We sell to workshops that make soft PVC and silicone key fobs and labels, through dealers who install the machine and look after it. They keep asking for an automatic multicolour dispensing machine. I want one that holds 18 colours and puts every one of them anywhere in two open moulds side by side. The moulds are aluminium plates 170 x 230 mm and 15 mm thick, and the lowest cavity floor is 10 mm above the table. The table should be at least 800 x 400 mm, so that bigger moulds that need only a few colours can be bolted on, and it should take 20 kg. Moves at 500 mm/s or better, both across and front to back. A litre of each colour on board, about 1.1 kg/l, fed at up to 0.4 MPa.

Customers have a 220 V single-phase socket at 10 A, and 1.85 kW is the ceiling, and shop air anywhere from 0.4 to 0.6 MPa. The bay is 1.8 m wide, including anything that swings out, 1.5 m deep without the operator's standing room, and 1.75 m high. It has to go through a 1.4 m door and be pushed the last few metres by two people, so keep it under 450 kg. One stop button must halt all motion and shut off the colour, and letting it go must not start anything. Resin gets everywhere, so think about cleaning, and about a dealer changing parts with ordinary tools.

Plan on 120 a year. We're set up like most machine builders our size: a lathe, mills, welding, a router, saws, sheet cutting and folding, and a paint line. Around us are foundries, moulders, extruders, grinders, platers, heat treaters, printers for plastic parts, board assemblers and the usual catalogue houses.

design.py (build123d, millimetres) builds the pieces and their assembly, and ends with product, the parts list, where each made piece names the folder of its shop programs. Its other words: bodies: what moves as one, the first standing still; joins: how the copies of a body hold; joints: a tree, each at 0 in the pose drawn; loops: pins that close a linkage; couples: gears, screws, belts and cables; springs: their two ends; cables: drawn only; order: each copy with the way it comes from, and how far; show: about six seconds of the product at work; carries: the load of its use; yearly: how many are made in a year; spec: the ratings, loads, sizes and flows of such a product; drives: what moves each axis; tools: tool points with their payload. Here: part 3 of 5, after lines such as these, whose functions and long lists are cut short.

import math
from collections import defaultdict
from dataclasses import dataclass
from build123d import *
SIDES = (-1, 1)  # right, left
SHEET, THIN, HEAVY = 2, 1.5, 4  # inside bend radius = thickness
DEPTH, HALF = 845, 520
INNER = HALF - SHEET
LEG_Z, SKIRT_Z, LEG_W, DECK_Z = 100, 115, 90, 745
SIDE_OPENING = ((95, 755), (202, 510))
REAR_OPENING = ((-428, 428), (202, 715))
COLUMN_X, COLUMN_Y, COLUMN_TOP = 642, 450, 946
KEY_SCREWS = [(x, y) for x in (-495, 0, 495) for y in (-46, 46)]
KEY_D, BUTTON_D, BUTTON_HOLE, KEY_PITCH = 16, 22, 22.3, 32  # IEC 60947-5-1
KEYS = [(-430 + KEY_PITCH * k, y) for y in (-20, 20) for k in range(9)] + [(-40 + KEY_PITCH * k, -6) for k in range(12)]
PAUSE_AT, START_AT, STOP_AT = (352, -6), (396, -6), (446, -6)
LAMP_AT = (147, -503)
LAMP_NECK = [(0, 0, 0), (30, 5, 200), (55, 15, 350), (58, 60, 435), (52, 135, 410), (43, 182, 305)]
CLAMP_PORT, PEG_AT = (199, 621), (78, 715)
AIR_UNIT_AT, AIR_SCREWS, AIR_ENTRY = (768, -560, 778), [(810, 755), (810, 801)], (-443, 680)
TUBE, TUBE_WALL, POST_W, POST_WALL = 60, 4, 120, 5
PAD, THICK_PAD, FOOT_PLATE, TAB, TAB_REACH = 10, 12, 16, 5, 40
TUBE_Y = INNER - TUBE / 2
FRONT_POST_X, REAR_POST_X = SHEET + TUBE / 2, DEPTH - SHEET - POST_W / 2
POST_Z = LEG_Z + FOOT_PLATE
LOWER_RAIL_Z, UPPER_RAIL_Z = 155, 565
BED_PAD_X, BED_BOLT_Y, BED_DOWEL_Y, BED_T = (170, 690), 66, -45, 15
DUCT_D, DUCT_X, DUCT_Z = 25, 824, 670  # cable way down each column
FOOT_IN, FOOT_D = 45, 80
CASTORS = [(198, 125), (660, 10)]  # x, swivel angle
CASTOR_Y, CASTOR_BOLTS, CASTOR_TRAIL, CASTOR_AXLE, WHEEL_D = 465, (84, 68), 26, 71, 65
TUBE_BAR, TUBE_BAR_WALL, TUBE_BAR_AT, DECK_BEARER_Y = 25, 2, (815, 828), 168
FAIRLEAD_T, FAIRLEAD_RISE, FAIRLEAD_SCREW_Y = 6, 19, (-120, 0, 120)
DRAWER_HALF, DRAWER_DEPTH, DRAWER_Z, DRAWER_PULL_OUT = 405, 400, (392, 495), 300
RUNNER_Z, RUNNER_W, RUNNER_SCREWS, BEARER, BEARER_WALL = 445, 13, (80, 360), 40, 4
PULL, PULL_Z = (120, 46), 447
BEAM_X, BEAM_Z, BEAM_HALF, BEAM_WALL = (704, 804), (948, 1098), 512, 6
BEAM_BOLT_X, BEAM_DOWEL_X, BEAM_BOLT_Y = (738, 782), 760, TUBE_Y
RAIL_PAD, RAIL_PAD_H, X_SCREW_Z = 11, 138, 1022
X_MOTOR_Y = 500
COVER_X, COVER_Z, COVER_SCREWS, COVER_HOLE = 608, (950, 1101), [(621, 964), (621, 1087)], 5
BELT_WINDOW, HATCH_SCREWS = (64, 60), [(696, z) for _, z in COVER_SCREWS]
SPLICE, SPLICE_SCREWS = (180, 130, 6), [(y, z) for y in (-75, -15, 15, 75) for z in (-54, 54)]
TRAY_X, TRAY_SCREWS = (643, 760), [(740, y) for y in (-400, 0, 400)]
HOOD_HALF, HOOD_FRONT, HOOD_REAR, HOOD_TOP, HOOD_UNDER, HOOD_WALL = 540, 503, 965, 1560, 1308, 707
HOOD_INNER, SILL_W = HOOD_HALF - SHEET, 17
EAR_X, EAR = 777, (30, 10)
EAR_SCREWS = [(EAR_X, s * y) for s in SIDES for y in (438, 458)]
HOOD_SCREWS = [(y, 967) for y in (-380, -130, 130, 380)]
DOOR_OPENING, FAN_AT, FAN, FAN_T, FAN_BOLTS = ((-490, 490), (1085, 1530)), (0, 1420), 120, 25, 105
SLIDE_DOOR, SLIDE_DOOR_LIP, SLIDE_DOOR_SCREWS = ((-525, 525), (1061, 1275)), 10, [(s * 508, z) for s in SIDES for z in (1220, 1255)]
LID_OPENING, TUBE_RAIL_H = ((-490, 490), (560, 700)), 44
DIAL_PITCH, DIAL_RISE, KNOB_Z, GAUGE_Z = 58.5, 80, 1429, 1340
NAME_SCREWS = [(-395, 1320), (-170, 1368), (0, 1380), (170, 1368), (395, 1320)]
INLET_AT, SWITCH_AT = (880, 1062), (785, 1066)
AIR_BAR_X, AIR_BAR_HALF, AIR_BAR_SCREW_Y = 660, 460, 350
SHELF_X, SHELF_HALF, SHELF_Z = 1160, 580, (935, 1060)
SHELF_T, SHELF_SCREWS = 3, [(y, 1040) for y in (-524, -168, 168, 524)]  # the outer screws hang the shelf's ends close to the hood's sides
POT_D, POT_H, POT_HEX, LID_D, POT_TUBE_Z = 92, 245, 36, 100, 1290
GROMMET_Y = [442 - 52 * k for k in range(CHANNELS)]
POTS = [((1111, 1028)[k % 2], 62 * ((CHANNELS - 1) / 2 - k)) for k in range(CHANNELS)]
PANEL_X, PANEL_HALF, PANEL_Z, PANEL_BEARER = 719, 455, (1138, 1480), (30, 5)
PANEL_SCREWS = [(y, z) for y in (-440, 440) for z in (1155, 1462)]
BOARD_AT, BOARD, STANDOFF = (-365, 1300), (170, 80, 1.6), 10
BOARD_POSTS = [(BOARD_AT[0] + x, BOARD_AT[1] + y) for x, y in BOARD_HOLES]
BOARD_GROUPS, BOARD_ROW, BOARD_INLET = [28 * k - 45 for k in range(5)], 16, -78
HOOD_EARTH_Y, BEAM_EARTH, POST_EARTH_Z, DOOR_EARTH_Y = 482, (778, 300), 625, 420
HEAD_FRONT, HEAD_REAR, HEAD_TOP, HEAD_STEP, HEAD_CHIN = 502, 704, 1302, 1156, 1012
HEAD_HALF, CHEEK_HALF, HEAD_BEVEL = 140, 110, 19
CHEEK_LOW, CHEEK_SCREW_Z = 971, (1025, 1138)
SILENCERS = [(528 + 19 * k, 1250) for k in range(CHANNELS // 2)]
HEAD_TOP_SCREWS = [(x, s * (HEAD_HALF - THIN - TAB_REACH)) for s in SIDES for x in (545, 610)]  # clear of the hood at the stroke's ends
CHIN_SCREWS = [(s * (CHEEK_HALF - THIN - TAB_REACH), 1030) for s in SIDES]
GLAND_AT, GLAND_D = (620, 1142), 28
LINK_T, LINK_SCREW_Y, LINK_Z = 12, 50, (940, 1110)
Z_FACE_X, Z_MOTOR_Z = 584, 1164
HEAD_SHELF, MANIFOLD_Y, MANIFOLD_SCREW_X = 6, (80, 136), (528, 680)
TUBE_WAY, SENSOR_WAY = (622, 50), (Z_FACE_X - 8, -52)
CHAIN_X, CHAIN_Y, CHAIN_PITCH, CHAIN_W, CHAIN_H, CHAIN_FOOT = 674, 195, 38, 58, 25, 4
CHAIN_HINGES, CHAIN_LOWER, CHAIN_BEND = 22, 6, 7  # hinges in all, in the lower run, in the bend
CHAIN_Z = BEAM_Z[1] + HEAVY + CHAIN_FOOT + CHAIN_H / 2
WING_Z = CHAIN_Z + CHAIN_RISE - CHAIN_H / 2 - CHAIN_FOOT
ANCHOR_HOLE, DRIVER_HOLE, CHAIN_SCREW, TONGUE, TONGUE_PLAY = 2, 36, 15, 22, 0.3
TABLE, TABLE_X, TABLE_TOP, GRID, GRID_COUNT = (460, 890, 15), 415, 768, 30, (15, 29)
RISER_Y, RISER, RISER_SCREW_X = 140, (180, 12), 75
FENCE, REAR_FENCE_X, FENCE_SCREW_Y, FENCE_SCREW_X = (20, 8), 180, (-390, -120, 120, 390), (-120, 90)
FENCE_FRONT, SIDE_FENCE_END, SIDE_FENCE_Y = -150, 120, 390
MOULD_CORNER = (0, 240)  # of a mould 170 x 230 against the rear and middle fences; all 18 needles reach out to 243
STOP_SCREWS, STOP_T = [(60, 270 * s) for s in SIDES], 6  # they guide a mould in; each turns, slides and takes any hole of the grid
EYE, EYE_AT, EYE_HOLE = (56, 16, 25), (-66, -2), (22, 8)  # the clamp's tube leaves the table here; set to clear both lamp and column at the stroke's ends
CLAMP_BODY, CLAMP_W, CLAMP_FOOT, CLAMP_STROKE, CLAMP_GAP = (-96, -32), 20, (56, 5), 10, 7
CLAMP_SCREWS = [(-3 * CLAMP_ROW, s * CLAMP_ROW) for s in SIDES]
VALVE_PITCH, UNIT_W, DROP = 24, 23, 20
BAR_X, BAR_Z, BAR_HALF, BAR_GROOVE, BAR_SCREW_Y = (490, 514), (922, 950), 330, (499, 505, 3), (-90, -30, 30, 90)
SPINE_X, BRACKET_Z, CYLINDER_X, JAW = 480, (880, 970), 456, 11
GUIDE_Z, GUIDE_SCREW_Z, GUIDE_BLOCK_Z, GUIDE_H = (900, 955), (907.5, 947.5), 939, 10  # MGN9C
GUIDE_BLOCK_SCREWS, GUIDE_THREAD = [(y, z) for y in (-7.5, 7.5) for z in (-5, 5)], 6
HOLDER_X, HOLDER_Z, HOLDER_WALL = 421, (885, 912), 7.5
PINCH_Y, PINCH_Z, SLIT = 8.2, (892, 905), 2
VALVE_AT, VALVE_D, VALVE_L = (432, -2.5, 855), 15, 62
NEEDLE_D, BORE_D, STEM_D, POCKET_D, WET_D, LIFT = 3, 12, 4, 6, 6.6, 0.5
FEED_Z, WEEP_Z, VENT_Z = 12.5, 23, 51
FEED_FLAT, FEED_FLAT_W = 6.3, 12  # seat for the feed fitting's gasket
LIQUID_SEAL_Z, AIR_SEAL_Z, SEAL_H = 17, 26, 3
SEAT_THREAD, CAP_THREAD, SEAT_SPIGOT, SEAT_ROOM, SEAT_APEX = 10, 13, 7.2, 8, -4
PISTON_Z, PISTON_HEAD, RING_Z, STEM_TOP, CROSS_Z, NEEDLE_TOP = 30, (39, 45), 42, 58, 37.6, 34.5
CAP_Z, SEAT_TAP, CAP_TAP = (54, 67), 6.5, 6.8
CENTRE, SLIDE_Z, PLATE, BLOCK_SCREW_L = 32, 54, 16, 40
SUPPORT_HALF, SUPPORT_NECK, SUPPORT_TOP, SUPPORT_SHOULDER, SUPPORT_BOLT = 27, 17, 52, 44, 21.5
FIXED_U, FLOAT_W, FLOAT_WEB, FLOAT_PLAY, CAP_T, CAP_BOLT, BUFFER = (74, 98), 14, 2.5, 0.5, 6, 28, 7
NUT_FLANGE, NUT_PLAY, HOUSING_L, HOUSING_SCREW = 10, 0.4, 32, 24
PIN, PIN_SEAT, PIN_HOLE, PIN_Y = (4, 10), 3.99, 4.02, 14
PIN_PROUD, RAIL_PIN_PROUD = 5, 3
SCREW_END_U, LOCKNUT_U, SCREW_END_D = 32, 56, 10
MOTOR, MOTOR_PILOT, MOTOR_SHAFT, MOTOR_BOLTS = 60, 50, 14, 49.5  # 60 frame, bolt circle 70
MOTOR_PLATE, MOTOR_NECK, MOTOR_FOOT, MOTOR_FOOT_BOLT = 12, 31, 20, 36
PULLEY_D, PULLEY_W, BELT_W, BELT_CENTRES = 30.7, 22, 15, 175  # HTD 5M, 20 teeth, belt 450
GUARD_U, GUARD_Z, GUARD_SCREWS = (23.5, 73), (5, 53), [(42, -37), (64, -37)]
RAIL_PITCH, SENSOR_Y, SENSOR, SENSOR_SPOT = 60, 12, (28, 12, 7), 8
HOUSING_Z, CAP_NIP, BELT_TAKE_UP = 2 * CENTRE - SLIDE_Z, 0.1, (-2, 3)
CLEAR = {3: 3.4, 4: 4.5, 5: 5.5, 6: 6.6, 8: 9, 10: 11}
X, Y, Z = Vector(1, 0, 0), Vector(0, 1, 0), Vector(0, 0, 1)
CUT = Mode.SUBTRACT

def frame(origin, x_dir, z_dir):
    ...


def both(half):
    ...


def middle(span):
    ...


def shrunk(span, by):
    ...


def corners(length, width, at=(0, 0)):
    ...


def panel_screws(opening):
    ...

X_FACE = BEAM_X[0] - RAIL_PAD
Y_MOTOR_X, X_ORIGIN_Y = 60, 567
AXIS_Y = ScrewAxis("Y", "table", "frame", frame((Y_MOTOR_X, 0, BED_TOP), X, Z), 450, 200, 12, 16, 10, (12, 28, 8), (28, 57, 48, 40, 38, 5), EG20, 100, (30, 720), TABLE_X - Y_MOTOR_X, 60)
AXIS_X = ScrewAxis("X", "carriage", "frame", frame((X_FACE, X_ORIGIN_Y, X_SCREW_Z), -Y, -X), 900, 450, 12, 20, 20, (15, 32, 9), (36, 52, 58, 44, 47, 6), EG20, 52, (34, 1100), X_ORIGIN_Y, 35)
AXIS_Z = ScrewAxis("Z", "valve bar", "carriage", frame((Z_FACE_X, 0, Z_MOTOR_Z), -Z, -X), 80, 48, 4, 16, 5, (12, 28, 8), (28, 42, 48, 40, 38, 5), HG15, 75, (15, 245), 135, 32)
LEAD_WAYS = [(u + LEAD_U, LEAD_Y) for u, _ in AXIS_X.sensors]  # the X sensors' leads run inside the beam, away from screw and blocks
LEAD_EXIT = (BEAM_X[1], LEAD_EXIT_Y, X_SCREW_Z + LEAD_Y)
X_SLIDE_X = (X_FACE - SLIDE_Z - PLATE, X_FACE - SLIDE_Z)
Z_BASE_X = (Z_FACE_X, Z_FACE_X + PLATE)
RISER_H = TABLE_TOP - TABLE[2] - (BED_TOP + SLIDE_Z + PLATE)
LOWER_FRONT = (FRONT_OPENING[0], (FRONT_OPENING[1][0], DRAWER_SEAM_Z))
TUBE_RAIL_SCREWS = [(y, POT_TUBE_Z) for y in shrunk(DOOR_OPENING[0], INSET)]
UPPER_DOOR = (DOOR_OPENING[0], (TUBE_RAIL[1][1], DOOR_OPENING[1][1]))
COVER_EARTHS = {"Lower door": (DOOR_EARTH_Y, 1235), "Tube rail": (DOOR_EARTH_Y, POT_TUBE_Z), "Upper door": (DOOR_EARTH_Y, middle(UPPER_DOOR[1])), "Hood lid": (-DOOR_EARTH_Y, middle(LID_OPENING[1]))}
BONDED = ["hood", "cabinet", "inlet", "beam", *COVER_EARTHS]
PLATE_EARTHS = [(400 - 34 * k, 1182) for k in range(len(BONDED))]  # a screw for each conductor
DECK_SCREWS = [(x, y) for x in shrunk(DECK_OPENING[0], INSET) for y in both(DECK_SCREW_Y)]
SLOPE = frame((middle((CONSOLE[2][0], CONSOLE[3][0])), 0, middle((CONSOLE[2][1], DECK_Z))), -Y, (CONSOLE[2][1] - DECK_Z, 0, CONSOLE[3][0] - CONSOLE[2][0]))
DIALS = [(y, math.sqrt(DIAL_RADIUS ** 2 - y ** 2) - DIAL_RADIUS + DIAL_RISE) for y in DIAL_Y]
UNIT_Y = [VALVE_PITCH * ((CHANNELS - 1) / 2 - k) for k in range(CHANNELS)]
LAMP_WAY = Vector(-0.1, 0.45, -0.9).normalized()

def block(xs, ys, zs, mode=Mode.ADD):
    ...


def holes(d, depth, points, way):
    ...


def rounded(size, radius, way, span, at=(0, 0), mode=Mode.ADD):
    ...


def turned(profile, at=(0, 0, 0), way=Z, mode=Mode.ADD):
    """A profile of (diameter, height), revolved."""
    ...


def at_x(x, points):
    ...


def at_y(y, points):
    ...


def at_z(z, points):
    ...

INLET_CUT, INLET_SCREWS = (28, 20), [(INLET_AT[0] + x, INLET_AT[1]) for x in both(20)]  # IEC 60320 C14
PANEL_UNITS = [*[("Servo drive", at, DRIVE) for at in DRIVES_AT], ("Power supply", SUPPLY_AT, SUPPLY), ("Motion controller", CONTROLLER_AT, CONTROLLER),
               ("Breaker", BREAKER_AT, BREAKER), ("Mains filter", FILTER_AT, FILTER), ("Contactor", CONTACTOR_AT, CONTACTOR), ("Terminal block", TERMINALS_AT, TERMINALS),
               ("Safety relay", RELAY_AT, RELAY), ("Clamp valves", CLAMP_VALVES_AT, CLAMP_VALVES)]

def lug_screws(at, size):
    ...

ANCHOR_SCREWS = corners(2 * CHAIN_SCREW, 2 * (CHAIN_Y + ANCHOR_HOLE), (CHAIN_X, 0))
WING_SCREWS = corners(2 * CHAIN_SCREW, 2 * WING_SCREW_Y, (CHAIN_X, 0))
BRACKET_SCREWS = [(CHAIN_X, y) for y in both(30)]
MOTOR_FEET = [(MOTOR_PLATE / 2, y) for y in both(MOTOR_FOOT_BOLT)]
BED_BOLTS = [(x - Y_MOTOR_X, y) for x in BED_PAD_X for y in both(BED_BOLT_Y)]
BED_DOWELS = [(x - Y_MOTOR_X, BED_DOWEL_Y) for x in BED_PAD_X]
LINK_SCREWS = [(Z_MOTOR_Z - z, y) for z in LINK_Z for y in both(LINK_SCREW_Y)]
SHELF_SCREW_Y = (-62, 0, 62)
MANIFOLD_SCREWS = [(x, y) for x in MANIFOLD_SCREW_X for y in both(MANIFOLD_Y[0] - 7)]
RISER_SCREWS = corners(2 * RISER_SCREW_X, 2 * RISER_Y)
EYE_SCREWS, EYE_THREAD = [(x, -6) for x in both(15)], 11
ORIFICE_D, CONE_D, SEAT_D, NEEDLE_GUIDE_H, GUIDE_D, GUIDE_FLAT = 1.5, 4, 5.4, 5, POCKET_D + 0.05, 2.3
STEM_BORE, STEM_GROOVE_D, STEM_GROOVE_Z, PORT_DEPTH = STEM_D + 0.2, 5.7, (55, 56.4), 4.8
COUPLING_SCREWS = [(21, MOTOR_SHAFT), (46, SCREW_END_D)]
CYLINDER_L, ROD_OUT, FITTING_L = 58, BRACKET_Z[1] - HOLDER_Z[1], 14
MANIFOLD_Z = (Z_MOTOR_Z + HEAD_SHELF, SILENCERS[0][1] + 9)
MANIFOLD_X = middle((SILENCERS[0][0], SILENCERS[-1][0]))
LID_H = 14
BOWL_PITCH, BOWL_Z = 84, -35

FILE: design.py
def make_main_switch():
    with BuildPart() as switch:
        rounded((48, 48), 4, Z, (0, 4))
        turned([(0, -26), (20, -26), (20, -10), (BUTTON_D, -10), (BUTTON_D, 2), (34, 2), (32, 10), (0, 10)])
        rounded((9, 38), 3, Z, (10, 24))
    return switch.part


def make_panel_unit(size):
    """A case with a lug above and below, and a row of terminals at each end of its face."""
    with BuildPart() as unit:
        width, height, depth = size
        rounded((width, height), 2, Z, (0, depth - 8))
        block(both(width / 2 - 2), both(height / 2 - 14), (0, depth))
        rounded((min(width, 30), height + 26), 2, Z, (0, 3))
        holes(CLEAR[4], 3, at_z(0, lug_screws((0, 0), size)), Z)
        with Locations((0, 0, depth - 8)), GridLocations(12, height - 14, int(width // 14), 2):
            Box(8, 7, 10, mode=CUT)
    return unit.part


def make_earth_lug():
    with BuildPart() as lug:
        rounded((22, 9), 4, Z, (0, 1), (6, 0))
        holes(CLEAR[4], 1, [(0, 0, 0)], Z)
    return lug.part


def make_fan():
    with BuildPart() as fan:
        rounded((FAN, FAN), 6, Z, (0, FAN_T))
        turned([(44, 0), (FAN - 6, 0), (FAN - 6, FAN_T), (44, FAN_T)], mode=CUT)
        with Locations((0, 0, FAN_T / 2)), PolarLocations(39, 7):
            Box(38, 26, 1.5, rotation=(35, 0, 0))
        holes(4.3, FAN_T, at_z(0, corners(FAN_BOLTS, FAN_BOLTS)), Z)
    return fan.part


# ---------------------------------------------------------------- where each copy goes, in the order of assembly

places, bodies = defaultdict(list), defaultdict(list, frame=[])
order, joins, joints, loops, couples, drives, springs, cables, screw_sizes = [], [], [], [], [], [], [], [], {}
SCREW_NORMS = {"Cap": "ISO4762", "Button": "ISO7380", "Set": "ISO4026"}  # all on the three axes and on what they carry take medium threadlocker
HERE = Location()


def facing(point, way):
    return Plane(point, z_dir=way).location


class Bench:
    """A subassembly, laid out in its own frame."""

    def __init__(self, name, base=HERE, body="frame"):
        self.name, self.base, self.body, self.steps = name, base, body, [] if name else order

    def point(self, p):
        return [round(v, 4) for v in (self.base * Pos(p)).position]

    def way(self, v):
        return [round(v, 6) for v in (self.base * Pos(v)).position - self.base.position]

    def fit(self, piece, spot, body=None):
        places[piece].append(self.base * spot)
        bodies[body or self.body].append(name := f"{piece}-{len(places[piece])}")
        return name

    def step(self, names, way, travel):
        """way: the side that they come from, or a list of moves from their place outward."""
        self.steps.append({"put": names, "path": [self.way(move) for move in way]} if isinstance(way, list) else {"put": names, "from": self.way(way), "travel": travel})

    def put(self, piece, spot=HERE, way=Z, travel=60, body=None, **held):
        name = self.fit(piece, spot, body)
        self.step([name], way, travel)
        joins.extend([name, other, how] for how, others in held.items() for other in ([others] if isinstance(others, str) else others))
        return name

    def put_all(self, piece, spots, way, travel=60, body=None):
        self.step(names := [self.fit(piece, spot, body) for spot in spots], way, travel)
        return names

    def screws(self, kind, m, length, points, way, body=None, path=None):
        screw_sizes[piece := f"{kind} screw M{m}x{length}"] = f"{SCREW_NORMS[kind]} M{m}x{length}"
        return self.put_all(piece, [facing(p, way) for p in points], path or way, length + 10, body)

    def mount(self, other, way, travel):
        order.append({"group": other.name, "steps": other.steps})
        self.step([f"@{other.name}"], way, travel)

    def within(self, base, body=None):
        """The same bench, seen from another frame."""
        view = Bench(self.name, base, body or self.body)
        view.steps = self.steps
        return view


def joint(name, kind, on, moves, at, axis, span=None, **more):
    joints.append({"name": name, "type": kind, "on": on, "moves": moves, "at": list(at), "axis": list(axis), **({"range": list(span)} if span else {}), **more})


def drive(name, by, rated, peak, speed, **more):
    drives.append({"joint": name, "by": by, "rated": round(rated), "peak": round(peak), "speed": speed, **more})


machine = Bench(None)
SIDE_NAMES = dict(zip(SIDES, ("right", "left")))


def weld_tabs(bench, wall, points, inward, outward):
    for p in points:
        bench.put("Panel tab", frame(p, -outward(p), inward), inward, 40, weld=wall)


def clinch(bench, sheet, m, points, way):
    """Self-clinching nuts, pressed into the sheet's far face."""
    joins.extend([nut, sheet, "press"] for nut in bench.put_all(f"Clinch nut M{m}", [facing(p, way) for p in points], way, 10))


earth_lugs = {}


def earth(bench, name, spot, wall=0):
    """A lug and a toothed washer on bare metal, under a screw of their own; thin sheet takes a nut."""
    view = bench.within(spot)
    view.put("Earth lug", travel=10)
    view.put("Toothed washer", Pos(Z=1), travel=10)
    if wall:
        view.screws("Button", 4, 8, [(0, 0, -wall)], -Z)
        view.put("Nut", Pos(Z=1.5), travel=10)
    else:
        view.screws("Button", 4, 6, [(0, 0, 1.5)], Z)
    earth_lugs[name] = spot * Pos(12, 0, 1)


def sideways(p):
    return Y * math.copysign(1, p[1])


def build_cabinet():
    """MIG-welded frame; the skins are stitch-welded to it and ground flush."""
    front, rear, lower, upper = {}, {}, {}, {}
    for s in SIDES:
        side = Bench(f"{SIDE_NAMES[s]} frame")
        front[s] = side.put("Front post", Pos(FRONT_POST_X, s * TUBE_Y, POST_Z))
        lower[s], upper[s] = (side.put("Side rail", Pos(SHEET + TUBE, s * TUBE_Y, z), X, weld=front[s]) for z in (LOWER_RAIL_Z, UPPER_RAIL_Z))
        rear[s] = side.put("Rear post", Pos(REAR_POST_X, s * TUBE_Y, POST_Z) * Rot(Z=90 + 90 * s), X, weld=[lower[s], upper[s]])
        for x, post in ((FOOT_IN, front[s]), (DEPTH - FOOT_IN, rear[s])):
            side.put("Foot plate", Pos(x, s * (HALF - FOOT_IN), LEG_Z), -Z, weld=post)
        side.put("Column cap", Pos(0, s * TUBE_Y, BEAM_Z[0] - THICK_PAD / 2), weld=rear[s])
        side.put("Drawer bearer", Pos(0, s * (INNER - TUBE - BEARER / 2), RUNNER_Z) * Rot(X=90 + 90 * s), Y * -s, weld=[front[s], rear[s]])
        for x, _ in CASTORS:
            side.put("Castor pad", Pos(x, s * CASTOR_Y, SKIRT_Z), -Z, weld=lower[s])
        machine.mount(side, Y * s, 200)
        if s < 0:
            cross = [machine.put("Cross rail", Pos(x, 0, z), Y) for x, z in ((FRONT_POST_X, LOWER_RAIL_Z), (DEPTH - FRONT_POST_X, LOWER_RAIL_Z), *((x, UPPER_RAIL_Z) for x in BED_PAD_X))]
            machine.put("Cabinet floor", Pos(Z=LOWER_RAIL_Z + TUBE / 2), Y, 1100, weld=cross[:2])
        joins.extend([rail, other, "weld"] for rail, other in zip(cross, (front[s], rear[s], upper[s], upper[s])))
    for x, rail in zip(BED_PAD_X, cross[2:]):
        machine.put("Bed pad", Pos(x, 0, UPPER_RAIL_Z + TUBE / 2), Z, 400, weld=rail)
    level = DECK_Z - SHEET - TUBE_BAR / 2
    deck_beam = machine.put("Deck beam", Pos(FRONT_POST_X, 0, level), Z, 250, weld=list(front.values()))
    bearers = [machine.put("Deck bearer", Pos(0, y, level), Z, 250, weld=deck_beam) for y in both(DECK_BEARER_Y)]
    skin = Bench("deck")
    deck = skin.put("Deck")
    clinch(skin.within(SLOPE), deck, 4, at_z(-SHEET, KEY_SCREWS), -Z)
    weld_tabs(skin, deck, at_x(SHEET, panel_screws(LOWER_FRONT)), X, sideways)
    weld_tabs(skin, deck, at_z(DECK_Z - SHEET, DECK_SCREWS), -Z, lambda p: X * math.copysign(1, p[0] - TABLE_X))
    machine.mount(skin, [(0, 0, 10), (-900, 0, 0)], 900)
    joins.extend([deck, other, "weld"] for other in (*front.values(), *bearers))
    skin = Bench("rear wall")
    wall = skin.put("Rear wall", Pos(X=DEPTH - SHEET))
    weld_tabs(skin, wall, at_x(DEPTH - SHEET, panel_screws(REAR_OPENING)), -X, sideways)
    machine.mount(skin, X, 60)
    joins.extend([wall, other, "weld"] for other in (deck, *rear.values(), *bearers))
    columns = {s: machine.put("Column skin", Pos(middle((COLUMN_X, DEPTH)), s * COLUMN_Y, DECK_Z) * Rot(Z=90 - 90 * s), Z, 250, weld=deck) for s in SIDES}
    machine.put("Tube bar", Pos(TUBE_BAR_AT[0], 0, TUBE_BAR_AT[1]), X, 80, weld=list(columns.values()))
    for s in SIDES:
        skin = Bench(f"{SIDE_NAMES[s]} wall")
        wall = skin.put(skin.name.capitalize(), Pos(Y=min(s * HALF, s * INNER)))
        weld_tabs(skin, wall, at_y(s * INNER, panel_screws(SIDE_OPENING)[:2]), Y * -s, lambda p: -X)
        if s > 0:
            weld_tabs(skin, wall, at_y(INNER, [PEG_AT]), -Y, lambda p: X)
        machine.mount(skin, Y * s, 60)
        joins.extend([wall, other, "weld"] for other in (deck, columns[s], rear[s]))
    for s in SIDES:
        for x, angle in CASTORS:
            at = Pos(x, s * CASTOR_Y, SKIRT_Z)
            castor = Bench(f"{SIDE_NAMES[s]} castor at {x}", at)
            swivel = Rot(Z=angle)
            castor.step([castor.fit("Castor plate", HERE), castor.fit("Castor fork", swivel), castor.fit("Castor wheel", swivel * facing((CASTOR_TRAIL, 0, -CASTOR_AXLE), Y))], -Z, 40)
            machine.mount(castor, -Z, 40)
            for y in both(CASTOR_BOLTS[1] / 2):
                machine.within(at).screws("Button", 8, 12, [(a, y, -4) for a in both(CASTOR_BOLTS[0] / 2)], -Z, path=[(0, 0, -14), (0, 4 * y, 0), (0, 0, -100)])
    earth(machine, "cabinet", frame((REAR_POST_X, INNER - TUBE, POST_EARTH_Z), Z, -Y))
    for x, y in corners(DEPTH - 2 * FOOT_IN, 2 * (HALF - FOOT_IN), (DEPTH / 2, 0)):
        foot = Bench(f"foot at {x:.0f}, {y:.0f}", Pos(x, y))
        foot.step([foot.fit("Foot", HERE), foot.fit("Foot pad", HERE)], Z, 20)
        foot.put("Foot nut", Pos(Z=LEG_Z - 8))
        machine.mount(foot, -Z, 150)


SERVO_RATED, SERVO_PEAK, SCREW_EFFICIENCY = 1.27, 3.8, 0.9  # N m


def along(u):
    return frame((u, 0, CENTRE), Z, X)


def fit_motor(bench, axis, rotor_body, speed):
    kind = "Brake servo" if axis is AXIS_Z else "Servo"
    bench.put("Belt motor plate" if axis is AXIS_X else "Motor plate", travel=120)
    bench.screws("Cap", 5, 25 if axis is AXIS_X else 30, at_z(MOTOR_FOOT, MOTOR_FEET), Z)
    bench.step(motor := [bench.fit(f"{kind} stator", along(0)), bench.fit(f"{kind} rotor", along(0), rotor_body)], -X, 120)
    bolts = corners(MOTOR_BOLTS, MOTOR_BOLTS, (0, CENTRE))
    bench.screws("Cap", 4, 25 if axis is AXIS_X else 16, at_x(-8, bolts), -X)
    if axis is AXIS_X:
        bench.put_all("Nut", [facing(p, X) for p in at_x(MOTOR_PLATE, bolts)], X)
    thrust = 2000 * math.pi * SCREW_EFFICIENCY / axis.lead
    drive(axis.name, motor, SERVO_RATED * thrust, SERVO_PEAK * thrust, speed, brake=axis is AXIS_Z)


def fit_screw(bench, axis, seat):
    """Pins, rails, blocks, sensors and the ball screw in its bearings."""
    name, guide, size, turning = axis.name, axis.guide, axis.d, f"{axis.name} screw"
    for spots, proud in ((axis.rail_pins, RAIL_PIN_PROUD), (axis.pedestal_pins, PIN_PROUD)):
        joins.extend([pin, seat, "press"] for pin in bench.put_all("Locating pin", [Pos(*at, proud - PIN[1]) for at in spots], Z, 20))
    bench.put_all(f"{name} rail", [Pos(Y=y) for y in both(axis.rail_y)], Z)
    bench.screws("Cap", guide.screw, 16, [(u, y, guide.seat) for u in axis.rail_holes for y in both(axis.rail_y)], Z)
    for pair in (axis.blocks[:2], axis.blocks[2:]):
        bench.put_all(f"Rail block {guide.size}", [Pos(*at) for at in pair], X, axis.rail_u[1] - pair[0][0] + 60, axis.body)
    bench.put_all("Limit sensor", [Pos(*at) * Rot(Z=turn) for at, turn in zip(axis.sensors, (0, 0, 180))], Z)
    bench.screws("Button", 3, 10, at_z(SENSOR[2] - 2, axis.sensors), Z)
    spindle = Bench(f"{name} spindle", axis.place, axis.on)
    spindle.step(pair := [spindle.fit(f"{name} ball screw", along(0), turning), spindle.fit(f"{name} ball nut", along(axis.nut_u), axis.body)], Z, 60)
    spindle.put(f"Nut housing {size}", Pos(X=axis.nut_u + NUT_FLANGE), X, axis.float_u - axis.nut_u + 30, axis.body)
    spindle.screws("Button", axis.nut[5], 20, [(axis.nut_u, y, CENTRE + z) for y, z in axis.flange_screws], -X, axis.body)
    spindle.put("Sensor flag", Pos(axis.nut_u, 0, HOUSING_Z - THIN), -Z, 30, axis.body)
    spindle.screws("Button", 3, 6, [(axis.nut_u + NUT_FLANGE + HOUSING_SCREW, y, HOUSING_Z - THIN) for y in both(SUPPORT_BOLT)], -Z, axis.body)
    far = axis.far_bearing_u
    for end, (u, face, way) in {"Fixed": (FIXED_U[0], FIXED_U[1], X), "Floating": (axis.float_u, axis.float_u - BUFFER, -X)}.items():
        support = Bench(f"{name} {end.lower()} support", axis.place, axis.on)
        housing = support.put(f"{end} support {size}", Pos(X=u))
        support.put(f"Buffer {size}", along(face), way, glue=housing)
        spindle.mount(support, -way, 100)
        at = along(u if end == "Fixed" else far)
        spindle.step([spindle.fit(f"{end} inner ring {size}", at, turning), spindle.fit(f"{end} outer ring {size}", at)], -way, 100)
    spindle.put(f"Circlip {size}", along(far + axis.bearing[2]), X, 20, turning)
    spindle.put(f"Bearing cap {size}", along(FIXED_U[0] - CAP_T), -X)
    spindle.screws("Cap", 3, 12, at_x(FIXED_U[0] - CAP_T, corners(CAP_BOLT, CAP_BOLT, (0, CENTRE))), -X)
    spindle.put(f"Locknut {size}", along(LOCKNUT_U), -X, 60, turning)
    bench.mount(spindle, Z, 80)
    bench.screws("Cap", 5, 50 if axis is AXIS_X else 55, at_z(SUPPORT_SHOULDER, axis.support_screws), Z)
    travel = shrunk((-axis.to_motor, axis.stroke - axis.to_motor), -axis.overtravel)  # buffer to buffer; the controller's soft limits keep to the stroke, and the limit sensors lie between
    joint(name, "slide", axis.on, axis.body, bench.point((axis.slide_u, axis.rail_y, guide.height / 2)), bench.way(X), travel)
    joint(turning, "hinge", axis.on, turning, bench.point((middle(FIXED_U), 0, CENTRE)), bench.way(X))
    couples.append({"follows": turning, "drive": name, "ratio": -360 / axis.lead, "between": pair, "unit": True})


def fit_guard(bench, piece):
    bench.put(piece, travel=80)
    bench.screws("Button", 3, 8, at_z(THIN, GUARD_SCREWS), Z)

def fit_coupled_motor(bench, axis, speed):
    turning = f"{axis.name} screw"
    bench.put("Coupling", along(0), -X, 80, turning)
    fit_motor(bench, axis, turning, speed)
    bench.screws("Set", 4, 8, [(u, 0, CENTRE + d / 2 - 1 + 8) for u, d in COUPLING_SCREWS], Z, turning)
    fit_guard(bench, "Drive guard")


def fit_slide(bench, axis):
    bench = bench.within(axis.place, axis.body)
    bench.put_all(f"{axis.name} spacer", [Pos(axis.slide_u, y) for y in both(axis.rail_y)], Z)
    bench.put(f"{axis.name} slide")
    bench.screws("Cap", axis.guide.screw, BLOCK_SCREW_L, at_z(axis.block_screw_seat, axis.block_screws), Z)
    bench.screws("Cap", 6, 20, at_z(SLIDE_Z + PLATE - 7, axis.housing_screws), Z)


ON_TABLE = Pos(TABLE_X, 0, TABLE_TOP)


def clamp_place(s):
    return Pos(MOULD_CORNER[0], s * MOULD_CORNER[1]) * Rot(Z=-45 * s)


def eye_place(s):
    return Pos(EYE_AT[0], s * (TABLE[1] + EYE[1]) / 2, EYE_AT[1])


def build_y_axis():
    bed = Bench("Y axis", AXIS_Y.place)
    fit_screw(bed, AXIS_Y, bed.put("Y bed"))
    fit_coupled_motor(bed, AXIS_Y, 580)
    fit_slide(bed, AXIS_Y)
    machine.mount(bed, X, 950)
    for k, at in enumerate(BED_DOWELS, 1):  # pads and column caps are machined in one clamping, so their dowels set Y square to X
        machine.within(AXIS_Y.place).put("Dowel", Pos(*at, -BED_T - PAD + 1), press=f"Bed pad-{k}")
    machine.within(AXIS_Y.place).put_all("Washer", [Pos(*at) for at in BED_BOLTS], Z, 30)
    machine.within(AXIS_Y.place).screws("Cap", 8, 25, at_z(1.6, BED_BOLTS), Z)
    machine.put("Deck cover", Pos(Z=DECK_Z - SHEET))
    machine.screws("Button", 5, 10, at_z(DECK_Z - SHEET + HEAVY, DECK_SCREWS), Z)
    table = Bench("table", ON_TABLE, "table")
    table.put("Table")
    table.put("Rear fence", Pos(X=REAR_FENCE_X))
    trough = Bench("trough", table.base, "table")
    channel = trough.put("Purge trough")
    for s in SIDES:
        trough.put("Trough end", Pos(Y=s * (TABLE[1] / 2 - 5 + THIN / 2)), Y * s, weld=channel)
    table.mount(trough, Z, 60)
    table.screws("Button", 6, 20, [(REAR_FENCE_X, y, FENCE[1] + THIN) for y in FENCE_SCREW_Y], Z)
    table.put("Middle fence")
    table.put_all("Side fence", [Pos(Y=y) for y in both(SIDE_FENCE_Y)], Z)
    table.screws("Cap", 6, 12, [(x, y, FENCE[1] - 5) for x in FENCE_SCREW_X for y in (0, *both(SIDE_FENCE_Y))], Z)
    table.put_all("Mould stop", [Pos(*at) * Rot(Z=90) for at in STOP_SCREWS], Z)
    table.screws("Cap", 6, 16, at_z(STOP_T, STOP_SCREWS), Z)
    for s in SIDES:
        eye = table.within(table.base * eye_place(s))
        eye.put("Tube eye", HERE, Y * s)
        eye.screws("Cap", 5, 25, at_y(s * EYE[1] / 2, EYE_SCREWS), Y * s)
        name = f"{SIDE_NAMES[s]} clamp"
        clamp = Bench(name, table.base * clamp_place(s), "table")
        clamp.step(pair := [clamp.fit("Clamp body", HERE), clamp.fit("Clamp rod", HERE, name)], Z, 40)
        clamp.put("Pusher block", Pos(Z=CLAMP_W / 2), X, 40, name)
        clamp.put("Air fitting", facing((CLAMP_BODY[0], 0, CLAMP_W / 2), -X), -X)
        table.mount(clamp, Z, 60)
        table.within(clamp.base).screws("Cap", 6, 16, at_z(CLAMP_FOOT[1], CLAMP_SCREWS), Z)
        joint(name, "slide", "table", name, clamp.point((middle(CLAMP_BODY), 0, CLAMP_W / 2)), clamp.way(X), (0, CLAMP_STROKE))
        drive(name, pair, 90, 110, 100)  # at 0.5 and 0.6 MPa, less the return spring
    on_table = machine.within(table.base, "table")
    on_table.put_all("Table riser", [Pos(0, y, -TABLE[2] - RISER_H) for y in both(RISER_Y)], Z, 280)
    machine.mount(table, Z, 220)
    on_table.screws("Cap", 6, 80, at_z(-7, RISER_SCREWS), Z)


def build_x_axis():
    for k, y in enumerate(both(BEAM_BOLT_Y)):
        machine.put("Dowel", Pos(BEAM_DOWEL_X, y, BEAM_Z[0] - 10), press=f"Column cap-{k + 1}")
    beam = Bench("beam")
    tube = beam.put("Beam", Pos(middle(BEAM_X), 0, middle(BEAM_Z)))
    earth(beam, "beam", Pos(*BEAM_EARTH, BEAM_Z[1]) * Rot(Z=90))
    face = beam.within(AXIS_X.place)
    pad = face.put("Rail pad", weld=tube)
    beam.put("Beam grommet", facing(LEAD_EXIT, X), X, snap=tube)
    for at in LEAD_WAYS:
        face.put("Lead bush", Pos(*at), press=pad)
    fit_screw(face, AXIS_X, pad)
    fit_slide(face, AXIS_X)
    fit_motor(beam.within(frame((BEAM_X[1], X_MOTOR_Y, X_SCREW_Z), Y, X)), AXIS_X, "X rotor", 600)
    x, y, pulleys = X_FACE - CENTRE, X_ORIGIN_Y - SCREW_END_U - PULLEY_W / 2, []
    for piece, at, body, d, length, way in (("Motor pulley", x + BELT_CENTRES, "X rotor", MOTOR_SHAFT, 6, X), ("Screw pulley", x, "X screw", SCREW_END_D, 8, -X)):
        pulleys.append(beam.put(piece, frame((at, y - PULLEY_W / 2, X_SCREW_Z), way, Y), Y, 60, body))
        beam.screws("Set", 4, length, [Vector(at, y, X_SCREW_Z) + way * (d / 2 - 1 + length)], way, body)  # it ends below the roots of the teeth
    belt = beam.fit("Belt", frame((x + BELT_CENTRES / 2, y, X_SCREW_Z), X, Y))
    beam.steps.append({"put": [belt], "in_place": "wound"})  # endless: looped over the motor's pulley, slid onto the flangeless one, then tensioned
    fit_guard(face, "Pulley guard")
    joint("X rotor", "hinge", "frame", "X rotor", (x + BELT_CENTRES, X_MOTOR_Y - 8, X_SCREW_Z), -Y)
    couples.append({"follows": "X rotor", "drive": "X screw", "between": pulleys, "belt": belt})
    for z, s in zip(LINK_Z, SIDES):
        beam.put("Carriage link", Pos(Z_BASE_X[1], 0, z) * Rot(X=90 - 90 * s), Z * s, 40, "carriage")
        beam.screws("Cap", 6, 16, [(middle(X_SLIDE_X), y, z + s * (LINK_T / 2 - 6.5)) for y in both(AXIS_X.block_u)], Z * s, "carriage")
    machine.mount(beam, Z, 80)
    machine.screws("Cap", 10, 16, [(x, y, BEAM_Z[0] + BEAM_WALL) for x in BEAM_BOLT_X for y in both(BEAM_BOLT_Y)], Z)
    machine.put("Chain tray", Pos(Z=BEAM_Z[1]))
    machine.screws("Button", 5, 10, at_z(BEAM_Z[1] + HEAVY, TRAY_SCREWS), Z)
    cover = Bench("beam cover", Pos(Z=middle(COVER_Z)))
    cover.put("Cover splice", Pos(X=COVER_X + SHEET))
    for s in SIDES:
        clinch(cover.within(HERE), cover.put("Beam cover", Rot(X=90 - 90 * s), -X), 4, at_y(s * (HOOD_INNER - SHEET), COVER_SCREWS), Y * -s)
    cover.screws("Button", 4, 8, at_x(COVER_X, SPLICE_SCREWS), -X)
    machine.mount(cover, -X, 60)


def build_z_axis():
    base = Bench("Z axis", AXIS_Z.place, "carriage")
    fit_screw(base, AXIS_Z, base.put("Z base"))
    fit_coupled_motor(base, AXIS_Z, 250)
    machine.mount(base, -X, 80)
    head = machine.within(HERE, "carriage")
    head.within(AXIS_Z.place).screws("Cap", 6, 20, at_z(-7, LINK_SCREWS), Z)
    fit_slide(machine, AXIS_Z)
    head.put("Valve bar", Pos(middle(BAR_X), 0, middle(BAR_Z)), -X, 60, "valve bar")
    head.screws("Cap", 5, 30, [(BAR_X[0] + 6, y, middle(BAR_Z)) for y in BAR_SCREW_Y], -X, "valve bar")
    floor = MANIFOLD_Z[0]
    shelf = head.put("Head shelf", Pos(Z=Z_MOTOR_Z), Z, 160)
    head.put("Shelf grommet", Pos(*SENSOR_WAY, floor), Z, 160, snap=shelf)
    head.screws("Cap", 5, 16, [(middle(Z_BASE_X), y, floor) for y in SHELF_SCREW_Y], Z)
    head.put_all("Manifold", [Pos(X=MANIFOLD_X) * Rot(Z=90 - 90 * s) for s in SIDES], Z, 160)
    head.screws("Button", 4, 10, at_z(floor + 4, MANIFOLD_SCREWS), Z)
    head.put("Chain bracket", HERE, Z, 160)
    head.screws("Button", 4, 10, at_z(floor + HEAVY, BRACKET_SCREWS), Z)


def chain_angle(k, toward=0):
    """How far hinge k is bent when the head has run so far toward the chain's loop."""
    first = CHAIN_LOWER + toward / (2 * CHAIN_PITCH)
    return 180 / CHAIN_BEND * max(0, min(1, k - first, first + CHAIN_BEND + 1 - k))


def chain_links(s):
    """Body and place of each link, from the tray to the head."""
    spots = [frame((CHAIN_X, s * CHAIN_Y, CHAIN_Z), Y * s, Z)]
    for k in range(1, CHAIN_HINGES + 1):
        spots.append(spots[-1] * Pos(X=CHAIN_PITCH) * Rot(Y=-chain_angle(k)))
    return list(zip(["frame", *(f"{SIDE_NAMES[s]} link {k}" for k in range(1, CHAIN_HINGES)), "carriage"], spots))


def build_chains():
    for s in SIDES:
        links = chain_links(s)
        for k, (body, spot) in enumerate(links):
            piece = "Chain anchor" if k == 0 else "Chain driver" if k == CHAIN_HINGES else "Chain link"
            order.append({"put": [machine.fit(piece, spot, body)], "in_place": "opened"})  # each link's cheeks snap over the last one's pins
            if k > 1:
                span = both(math.degrees(TONGUE_PLAY / TONGUE)) if k == CHAIN_HINGES else (-3 - chain_angle(k), 180 / CHAIN_BEND + 3 - chain_angle(k))
                joint(f"{SIDE_NAMES[s]} chain {k}", "hinge", body, links[k - 1][0], spot.position, X * -s, span, limp=k < CHAIN_HINGES)
        loops.append({"between": [links[1][0], "frame"], "at": list(links[1][1].position), "axis": list(X)})
    machine.screws("Button", 4, 10, at_z(CHAIN_Z - CHAIN_H / 2 + 2, ANCHOR_SCREWS), Z)
    machine.screws("Button", 4, 10, at_z(WING_Z + CHAIN_FOOT + 2, WING_SCREWS), Z, "carriage")


def panel_fitting(bench, piece, spot, wall, nut, nut_height, path=None):
    """A part that passes a hole from outside and takes a nut behind it."""
    view = bench.within(bench.base * spot)
    view.put(piece)
    bench.put(nut, spot * Pos(Z=-wall - nut_height), path or -spot.z_axis.direction, 40)


def close_panel(piece, face, opening, travel):
    view = machine.within(face)
    view.put(piece, travel=travel)
    view.screws("Button", 5, 8, at_z(0, panel_screws(opening)), Z)


ROOF, HOOD_BACK = frame((0, 0, HOOD_TOP), -Y, Z), frame((HOOD_REAR, 0, 0), Y, X)


def earthed_cover(piece, face, inside=-SHEET):
    cover = Bench(piece.lower(), face)
    cover.put(piece)
    earth(cover, piece, face * Pos(*COVER_EARTHS[piece], inside) * Rot(Y=180), SHEET)
    return cover


def build_hood():
    shell = Bench("hood shell")
    right = shell.put("Hood right", Pos(Y=-HOOD_INNER))
    between = [shell.put(piece, HERE, Y, 1100, weld=right) for piece in ("Hood top", "Hood liner")]
    between += [shell.put("Panel bearer", Pos(PANEL_X, 0, z), X, 300, weld=right) for _, z in PANEL_SCREWS[:2]]
    left = shell.put("Hood left", Pos(Y=HOOD_INNER), Y, weld=between)
    weld_tabs(shell, between[0], [(x, y, HOOD_TOP - SHEET) for y, x in panel_screws(LID_OPENING)], -Z, sideways)
    clinch(shell, between[0], 3, at_x(HOOD_FRONT + SHEET, NAME_SCREWS), X)
    clinch(shell, between[1], 4, [(AIR_BAR_X, y, HOOD_UNDER) for y in both(AIR_BAR_SCREW_Y)], -Z)
    clinch(shell, left, 3, at_y(HOOD_INNER, INLET_SCREWS), -Y)
    clinch(shell, left, 4, at_y(HOOD_INNER, HATCH_SCREWS), -Y)
    for s, side in zip(SIDES, (right, left)):
        shell.put("Hood ear", Pos(EAR_X, 0, BEAM_Z[1]) * Rot(Z=90 - 90 * s), X, 250, weld=side)
        shell.put("Hood sill", Pos(0, s * (HOOD_INNER - SILL_W / 2), BEAM_Z[0]), -Z, weld=side)
    skin = Bench("hood back")
    back = skin.put("Hood back")
    weld_tabs(skin, back, at_x(HOOD_REAR - SHEET, panel_screws(UPPER_DOOR) + TUBE_RAIL_SCREWS), -X, sideways)
    weld_tabs(skin, back, at_x(HOOD_REAR - SHEET, SHELF_SCREWS), -X, lambda p: -sideways(p))
    clinch(skin, back, 4, at_x(HOOD_REAR - SHEET, SLIDE_DOOR_SCREWS), -X)
    shell.mount(skin, X, 200)
    joins.extend([[*between[:2], "weld"], *([back, other, "weld"] for other in (right, left, between[0]))])
    hood = Bench("hood")
    hood.mount(shell, Z, 20)
    for piece, nut, z in (("Regulator", "Regulator nut", KNOB_Z), ("Gauge", "Gauge bezel", GAUGE_Z)):
        spots = [frame((HOOD_FRONT, y, z + rise), -Y, -X) for y, rise in DIALS]
        for spot in spots:
            hood.put(piece, spot, [(110, 0, 0), (0, -0.2 * spot.position.Y, FAN_AT[1] - spot.position.Z), (450, 0, 0)])
        hood.put_all(nut, spots, -X)
    hood.put("Name plate", Pos(X=HOOD_FRONT - THIN), -X)
    hood.screws("Button", 3, 6, at_x(HOOD_FRONT - THIN, NAME_SCREWS), -X)
    hood.put("Air bar", Pos(AIR_BAR_X, 0, HOOD_UNDER + SHEET), X, 350)
    hood.screws("Cap", 4, 20, [(AIR_BAR_X, y, HOOD_UNDER + SHEET + 16) for y in both(AIR_BAR_SCREW_Y)], Z)
    hood.put("Safety valve", Pos(AIR_BAR_X, 0, HOOD_UNDER + SHEET + 22), Z, 260)
    hood.put("Mains inlet", Pos(INLET_AT[0], HOOD_HALF, INLET_AT[1]), Y)
    hood.screws("Button", 3, 6, at_y(HOOD_HALF + 3, INLET_SCREWS), Y)
    panel_fitting(hood, "Main switch", frame((SWITCH_AT[0], HOOD_HALF, SWITCH_AT[1]), -X, Y), SHEET, "Button nut", 4)
    panel_fitting(hood, "Pendant plug", facing((INLET_AT[0], HALF, BEAM_Z[0]), -Z), SHEET, "Panel nut", 6, [(0, 0, 25), (0, -120, 0), (0, 0, 200), (200, 0, 0)])
    earth(hood, "hood", frame((PANEL_X, HOOD_EARTH_Y, PANEL_SCREWS[0][1]), Y, X))
    panel = Bench("electrics")
    panel.put("Electrical plate", Pos(X=PANEL_X))
    face = panel.within(frame((PANEL_X + HEAVY, 0, 0), Y, X))
    for piece, at, size in PANEL_UNITS:
        face.put(piece, Pos(*at), Z, 160)
        face.screws("Button", 4, 8, at_z(3, lug_screws(at, size)), Z)
    for name, at in zip(BONDED, PLATE_EARTHS):
        earth(face, f"plate to {name}", face.base * Pos(*at))
    face.put_all("Standoff", [Pos(*at) for at in BOARD_POSTS], Z, 160)
    face.put("Output board", Pos(*BOARD_AT, STANDOFF), Z, 160)
    face.screws("Button", 3, 6, at_z(STANDOFF + BOARD[2], BOARD_POSTS), Z)
    hood.mount(panel, X, 300)
    hood.screws("Button", 5, 10, at_x(PANEL_X + HEAVY, PANEL_SCREWS), X)
    machine.mount(hood, X, 450)
    machine.screws("Button", 6, 10, at_x(BEAM_X[1] + SHEET, HOOD_SCREWS), X)
    machine.screws("Cap", 6, 16, at_z(BEAM_Z[1] + EAR[1], EAR_SCREWS), Z, path=[(0, 0, 40), (250, 0, 0)])
    machine.screws("Button", 4, 6, at_y(-HOOD_HALF, COVER_SCREWS), -Y)
    machine.put("Belt hatch", Pos(Y=HOOD_HALF), Y)
    for length, points in ((8, COVER_SCREWS), (6, HATCH_SCREWS)):
        machine.screws("Button", 4, length, at_y(HOOD_HALF + SHEET, points), Y)
    for k, s in enumerate(SIDES, 1):
        machine.put("Duct bush", Pos(DUCT_X, s * TUBE_Y, BEAM_Z[0] + SHEET), [(0, 0, 12), (100, -s * 40, 0), (0, 0, 180), (100, 0, 0)], press=f"Column cap-{k}")
        machine.put("Duct bush", facing((REAR_POST_X, s * (INNER - TUBE), DUCT_Z), Y * -s), [(0, -s * 120, 0), (150, 0, 0)], press=f"Rear post-{k}")
    machine.put("Hose grommet", facing((DEPTH, *AIR_ENTRY), X), X, snap="Rear wall-1")
    rear, roof = machine.within(HOOD_BACK), machine.within(ROOF)
    rear.mount(earthed_cover("Tube rail", HOOD_BACK), Z, 60)
    rear.screws("Button", 5, 8, at_z(0, TUBE_RAIL_SCREWS), Z)
    joins.extend([grommet, "Tube rail-1", "snap"] for grommet in rear.put_all("Grommet", [Pos(y, POT_TUBE_Z) for y in GROMMET_Y], Z))
    door, bolts = earthed_cover("Upper door", HOOD_BACK), corners(FAN_BOLTS, FAN_BOLTS, FAN_AT)
    door.put("Fan", Pos(*FAN_AT, -SHEET - FAN_T), -Z)
    door.screws("Button", 4, 30, at_z(0, bolts), Z)
    door.put_all("Nut", [facing(p, -Z) for p in at_z(-SHEET - FAN_T, bolts)], -Z)
    rear.mount(door, Z, 60)
    rear.screws("Button", 5, 8, at_z(0, panel_screws(UPPER_DOOR)), Z)
    roof.mount(earthed_cover("Hood lid", ROOF), Z, 60)
    roof.screws("Button", 5, 8, at_z(0, panel_screws(LID_OPENING)), Z)


def build_head_cover():
    """The sides keep their silencers and tubes; the front comes off alone."""
    for s, chin in zip(SIDES, CHIN_SCREWS):
        cover = Bench(f"{SIDE_NAMES[s]} head cover", body="carriage")
        cheek = cover.put(f"{SIDE_NAMES[s].capitalize()} cheek")
        side = cover.put("Head side", Pos(Y=s * (HEAD_HALF - THIN / 2)), Y * s, weld=cheek)
        weld_tabs(cover, side, [(x, y, HEAD_TOP - THIN) for x, y in HEAD_TOP_SCREWS if s * y > 0], -Z, sideways)
        weld_tabs(cover, cheek, at_x(HEAD_FRONT + THIN, [chin]), X, sideways)
        panel_fitting(cover, "Gland", frame((GLAND_AT[0], s * HEAD_HALF, GLAND_AT[1]), Z, Y * s), THIN, "Gland nut", 5)
        machine.mount(cover, -X, 260)
        machine.screws("Button", 4, 8, [(middle(Z_BASE_X), s * CHEEK_HALF, z) for z in CHEEK_SCREW_Z], Y * s, "carriage")
        machine.put_all("Silencer", [facing(p, Y * s) for p in at_y(s * MANIFOLD_Y[1], SILENCERS)], Y * s, 30, "carriage")
    machine.put("Head front", HERE, -X, 260, "carriage")
    machine.screws("Button", 5, 8, at_z(HEAD_TOP, HEAD_TOP_SCREWS), Z, "carriage")
    machine.screws("Button", 5, 8, at_x(HEAD_FRONT, CHIN_SCREWS), -X, "carriage")


def build_valve(n, y):
    slide, lift = f"slide {n}", f"needle {n}"
    base = Pos(Y=y) * Pos(VALVE_AT)
    valve, plunger, nozzle, top = Bench(f"valve {n}", base, slide), Bench(f"plunger {n}", base, lift), Bench(f"nozzle {n}", base, slide), Bench(f"cap {n}", base, slide)
    body = valve.put("Valve body")
    valve.put("Needle seal", facing((0, 0, LIQUID_SEAL_Z + SEAL_H), -Z), -Z, press=body)
    valve.put("Needle seal", Pos(Z=AIR_SEAL_Z), Z, press=body)
    piston = plunger.put("Valve piston")
    plunger.put("Needle", HERE, -Z, press=piston)
    plunger.put("Piston ring", Pos(Z=RING_Z))
    valve.mount(plunger, Z, 80)
    spring = valve.put("Valve spring", Pos(Z=PISTON_HEAD[1]))
    top.put("Valve cap")
    top.put("Stem ring", Pos(Z=middle(STEM_GROOVE_Z)), -Z)
    top.put("Air fitting", Pos(Z=CAP_Z[1]))
    valve.mount(top, Z, 30)
    seat = nozzle.put("Valve seat")
    nozzle.put("Needle guide", Pos(Z=SEAT_SPIGOT - NEEDLE_GUIDE_H), press=seat)
    nozzle.put("Tip", HERE, -Z, press=seat)
    valve.put("Seat ring", Pos(Z=middle((SEAT_SPIGOT, SEAT_ROOM))), -Z)
    valve.mount(nozzle, -Z, 30)
    unit = Bench(f"valve unit {n}", Pos(Y=y), "valve bar")
    unit.put("Valve bracket")
    spine = unit.within(unit.base * frame((SPINE_X, 0, 0), Z, -X))
    spine.put("Guide rail")
    spine.screws("Cap", 3, 8, [(z, 0, 3) for z in GUIDE_SCREW_Z], Z)
    spine.put("Guide block", Pos(X=GUIDE_BLOCK_Z), -X, 90, slide)
    unit.put("Valve holder", HERE, -X, 60, slide)
    unit.screws("Cap", 3, 10, [(SPINE_X - GUIDE_H - HOLDER_WALL, a, GUIDE_BLOCK_Z + b) for a, b in GUIDE_BLOCK_SCREWS], -X, slide)
    at = Pos(CYLINDER_X, 0, BRACKET_Z[1])
    unit.step(cylinder := [unit.fit("Cylinder barrel", at), unit.fit("Cylinder rod", at, slide)], Z, 80)
    unit.put("Speed controller", at * Pos(Z=CYLINDER_L))  # meters 1.8 l/min in, for 200 mm/s down; the exhaust is free
    unit.mount(valve, -Z, 90)
    joins.append([f"Valve holder-{n}", body, "clamp"])
    unit.screws("Cap", 3, 20, [(HOLDER_X, PINCH_Y, z) for z in PINCH_Z], -X, slide)
    unit.put("Feed fitting", Pos(VALVE_AT) * facing((FEED_FLAT, 0, FEED_Z), X), X, 80, slide)
    machine.mount(unit, -Y, y + BAR_HALF + 30)
    machine.screws("Set", 4, 16, [(middle(BAR_X), y, BAR_Z[0] + BAR_GROOVE[2] - 16)], -Z, "valve bar")
    joint(slide, "slide", "valve bar", slide, (SPINE_X - 4, y, GUIDE_BLOCK_Z), -Z, (0, DROP))
    drive(slide, cylinder, 32, 40, 200)  # down at 0.5 and 0.6 MPa, less the cylinder's own spring, which lifts the slide
    joint(lift, "slide", slide, lift, valve.point((0, 0, RING_Z)), Z, (0, LIFT))
    area = math.pi / 4 * (BORE_D ** 2 - NEEDLE_D ** 2 - STEM_D ** 2)
    drive(lift, [body, piston], 0.4 * area, 0.6 * area, 50)
    springs.append({"copy": spring, "from": [slide, valve.point((0, 0, CAP_Z[0]))], "to": [lift, valve.point((0, 0, PISTON_HEAD[1]))]})


POT_Z = SHELF_Z[0] + SHELF_T
AIR_OUTLET = frame((AIR_UNIT_AT[0] + BOWL_PITCH + 32, *AIR_UNIT_AT[1:]), (0, -0.8, -0.6), X)
PORT_WAY = Vector(-0.3, 0, -1).normalized()
FAIRLEAD_X = TUBE_BAR_AT[0] + TUBE_BAR / 2


def build_supply():
    machine.put("Fairlead", Pos(FAIRLEAD_X, 0, TUBE_BAR_AT[1]), X)
    machine.screws("Button", 4, 10, [(FAIRLEAD_X + FAIRLEAD_T, y, TUBE_BAR_AT[1]) for y in FAIRLEAD_SCREW_Y], X)
    shelf = Bench("pot shelf")
    tray = shelf.put("Pot shelf")
    for s in SIDES:
        shelf.put("Shelf end", Pos(middle((HOOD_REAR, SHELF_X)), s * (SHELF_HALF - SHEET / 2), middle(SHELF_Z)), Y * s, weld=tray)
    machine.mount(shelf, X, 60)
    machine.screws("Button", 5, 10, at_x(HOOD_REAR + SHELF_T, SHELF_SCREWS), X)
    joins.extend([pot, tray, "rests"] for pot in machine.put_all("Pot", [Pos(*at, POT_Z) for at in POTS], Z, 200))
    machine.put_all("Pot lid", [Pos(*at, POT_Z + POT_H) for at in POTS], Z)
    for z, way in ((POT_Z + POT_H + LID_H, Z), (POT_Z - 22, -Z)):
        machine.put_all("Pot fitting", [facing((*at, z), way) for at in POTS], way)
    air = Bench("air unit", Pos(AIR_UNIT_AT))
    air.put("Air unit")
    for at in (Pos(x, 0, BOWL_Z) for x in (0, BOWL_PITCH)):
        air.step([air.fit("Air bowl", at * Rot(Z=-20)), air.fit("Bowl latch", at)], -Z, 60)
    air.put("Lock ring", Pos(Z=24))
    air.put("Air gauge", frame((0, -34, 0), X, -Y), -Y)
    air.put("Slide valve", facing((-30, 0, 0), -X), -X)
    air.put("Supply elbow", frame((-96, 0, 0), Z, -X), -X)
    air.within(HERE).put("Supply elbow", AIR_OUTLET, X)
    machine.mount(air, -Y, 80)
    machine.screws("Cap", 5, 10, at_y(-HALF - 3, AIR_SCREWS), -Y)
    for s in SIDES:
        panel_fitting(machine, "Clamp elbow", frame((CLAMP_PORT[0], s * HALF, CLAMP_PORT[1]), PORT_WAY, Y * s), SHEET, "Panel nut", 6, [(0, -s * 140, 0), (120, 0, 0), (0, 0, -300), (0, s * 300, 0)])


def build_controls():
    keys = Bench("key plate", SLOPE)
    keys.put("Key plate")
    for piece, points in (("Key", KEYS), ("Pause key", [PAUSE_AT]), ("Start button", [START_AT]), ("Stop button", [STOP_AT])):
        keys.put_all(piece, [Pos(*at, THIN) for at in points], Z, 80)
    keys.put_all("Key nut", [Pos(*at, -3) for at in (*KEYS, PAUSE_AT)], -Z)
    keys.put_all("Button nut", [Pos(*at, -4) for at in (START_AT, STOP_AT)], -Z)
    console = machine.within(SLOPE)
    console.mount(keys, Z, 80)
    console.screws("Button", 4, 6, at_z(THIN, KEY_SCREWS), Z)
    lamp = machine.within(Pos(*LAMP_AT, DECK_Z))
    head = frame(LAMP_NECK[-1], Y.cross(-LAMP_WAY), LAMP_WAY)
    lamp.step([lamp.fit(*part) for part in (("Lamp neck", HERE), ("Lamp head", head), ("Lamp fins", head), ("Lamp switch", head * facing((30, 0, 36), X)))], Z, 60)
    lamp.put("Panel nut", Pos(Z=-SHEET - 6), [(0, 0, -25), (170, 116, 0), (0, 0, -400), (0, -300, 0)])


def hang_pendant():
    peg = machine.put("Pendant peg", facing((PEG_AT[0], HALF, PEG_AT[1]), Y), Y)
    at = Pos(PEG_AT[0], HALF + 4, PEG_AT[1])
    order.append({"put": [machine.fit("Pendant", at), machine.fit("Pendant keypad", at)], "path": [[0, 0, 3.5], [0, 60, 0]]})
    joins.append(["Pendant-1", peg, "rests"])


def close_cabinet():
    drawer = Bench("drawer", body="drawer")
    tray = drawer.put("Drawer tray")
    for s in SIDES:
        clinch(drawer, tray, 4, [(x, s * (DRAWER_HALF - SHEET), RUNNER_Z) for x in RUNNER_SCREWS], Y * -s)
    front = drawer.put("Drawer front", HERE, -X, weld=tray)
    drawer.put("Drawer back", Pos(DRAWER_DEPTH, 0, middle(DRAWER_Z)), X, weld=tray)
    drawer.put("Drawer pull", Pos(Z=PULL_Z), -X, snap=front)
    for s in SIDES:
        at = Pos(0, s * (DRAWER_HALF + RUNNER_W), RUNNER_Z) * Rot(X=90 + 90 * s)
        for bench, piece, y, way in ((machine.within(at), "Runner channel", 1.5, Y), (drawer.within(at), "Runner blade", RUNNER_W - 1.5, -Y)):
            bench.put(piece, HERE, way)
            bench.screws("Button", 4, 6, [(x, y, 0) for x in RUNNER_SCREWS], way)
    machine.mount(drawer, -X, 560)
    joint("drawer", "slide", "frame", "drawer", (DRAWER_DEPTH / 2, DRAWER_HALF + 6, RUNNER_Z), -X, (0, DRAWER_PULL_OUT), comes_out=True)  # the slides' own detents hold it shut, and their latches stop it
    for s in SIDES:
        close_panel("Side panel", frame(((1 + s) * middle(SIDE_OPENING[0]), s * HALF, 0), X * -s, Y * s), SIDE_OPENING, 140)
    close_panel("Front panel", frame((0, 0, 0), -Y, -X), LOWER_FRONT, 380)
    close_panel("Rear panel", frame((DEPTH, 0, 0), Y, X), REAR_OPENING, 380)
    machine.mount(earthed_cover("Lower door", HOOD_BACK, 0), [(6.5, 0, 0), (0, 1150, 0)], 1150)
    machine.screws("Button", 4, 8, at_x(HOOD_REAR + SHEET, SLIDE_DOOR_SCREWS), X)


for stage in (build_cabinet, build_y_axis, build_x_axis, build_z_axis, build_chains, build_head_cover, build_hood):
    stage()
for channel, unit_y in enumerate(UNIT_Y, 1):
    build_valve(channel, unit_y)
for stage in (build_supply, build_controls, close_cabinet, hang_pendant):
    stage()


# ---------------------------------------------------------------- tubes and cables

CLEAR_TUBE, AIR_HOSE, POWER, SIGNAL, EARTH = "#e9edf0 plastic", "#3d8fe0 plastic", "black rubber", "grey plastic", "#8fb800 plastic"


def cable(d, finish, *route, body="frame"):
    """route: points, each with its direction or without, and the name of the body that carries those which follow."""
    stops = []
    for item in route:
        if isinstance(item, str):
            body = item
        else:
            stops.append((body, Vector(item[:3]), item[3] if len(item) > 3 else None))
    points = [p for _, p, _ in stops]
    runs = [(b - a).normalized() for a, b in zip(points, points[1:])]
    ways = [(a + b).normalized() for a, b in zip([runs[0], *runs], [*runs, runs[-1]])]
    cables.append({"d": d, "finish": finish, "through": [[on, list(p), list(way if given is None else given)] for (on, p, given), way in zip(stops, ways)]})


def through_chain(s, offset):
    """From the hood's rear box through a drag chain into the head."""
    y, x = s * (80 + offset), CHAIN_X + offset
    route = [(765, y, CHAIN_Z + 12), (HOOD_WALL + 12, y, CHAIN_Z + 1, -X), (x, s * (CHAIN_Y - 30), CHAIN_Z, Y * s)]
    for body, spot in chain_links(s):
        route += [body, (*(spot * Pos(CHAIN_PITCH / 2, -s * offset)).position, spot.x_axis.direction)]
    return route


def down_column(s, dx, dy):
    """From the hood's floor down a column into the cabinet."""
    x, y = DUCT_X + dx, s * (TUBE_Y + dy)
    return [(x + 55, y - s * 12, BEAM_Z[0] + 35), (x, y, BEAM_Z[0] + 4, -Z), (x, y, 780, -Z), (REAR_POST_X + dx, s * (INNER - TUBE + 6), DUCT_Z - dy, Y * -s), (REAR_POST_X + dx, s * 430, DUCT_Z - dy, Y * -s)]


def terminal(at, size, end, dy=0, out=1):
    """A terminal on a unit of the electrical plate: end 1 above, -1 below; out 1 leaves it, -1 arrives."""
    return (PANEL_X + HEAVY + size[2] - 8, at[0] + dy, at[1] + end * (size[1] / 2 - 7), X * out)


def lug(name, out=-1):
    return (*earth_lugs[name].position, earth_lugs[name].z_axis.direction * out)


def board_socket(k, end, out=1):
    return (PANEL_X + HEAVY + STANDOFF + BOARD[2], BOARD_AT[0] + BOARD_GROUPS[k], BOARD_AT[1] + end * BOARD_ROW, X * out)


def sleeve(s):
    """Held only at the gland; its open end rides on the tubes, up and down with the valve bar."""
    x, z = GLAND_AT
    return [(x, s * (HEAD_HALF + 24), z, Y * s), (x - 25, s * 225, z - 18), (520, s * 235, 1104), "valve bar", (450, s * 205, 1100), (425, s * 150, 1102)]
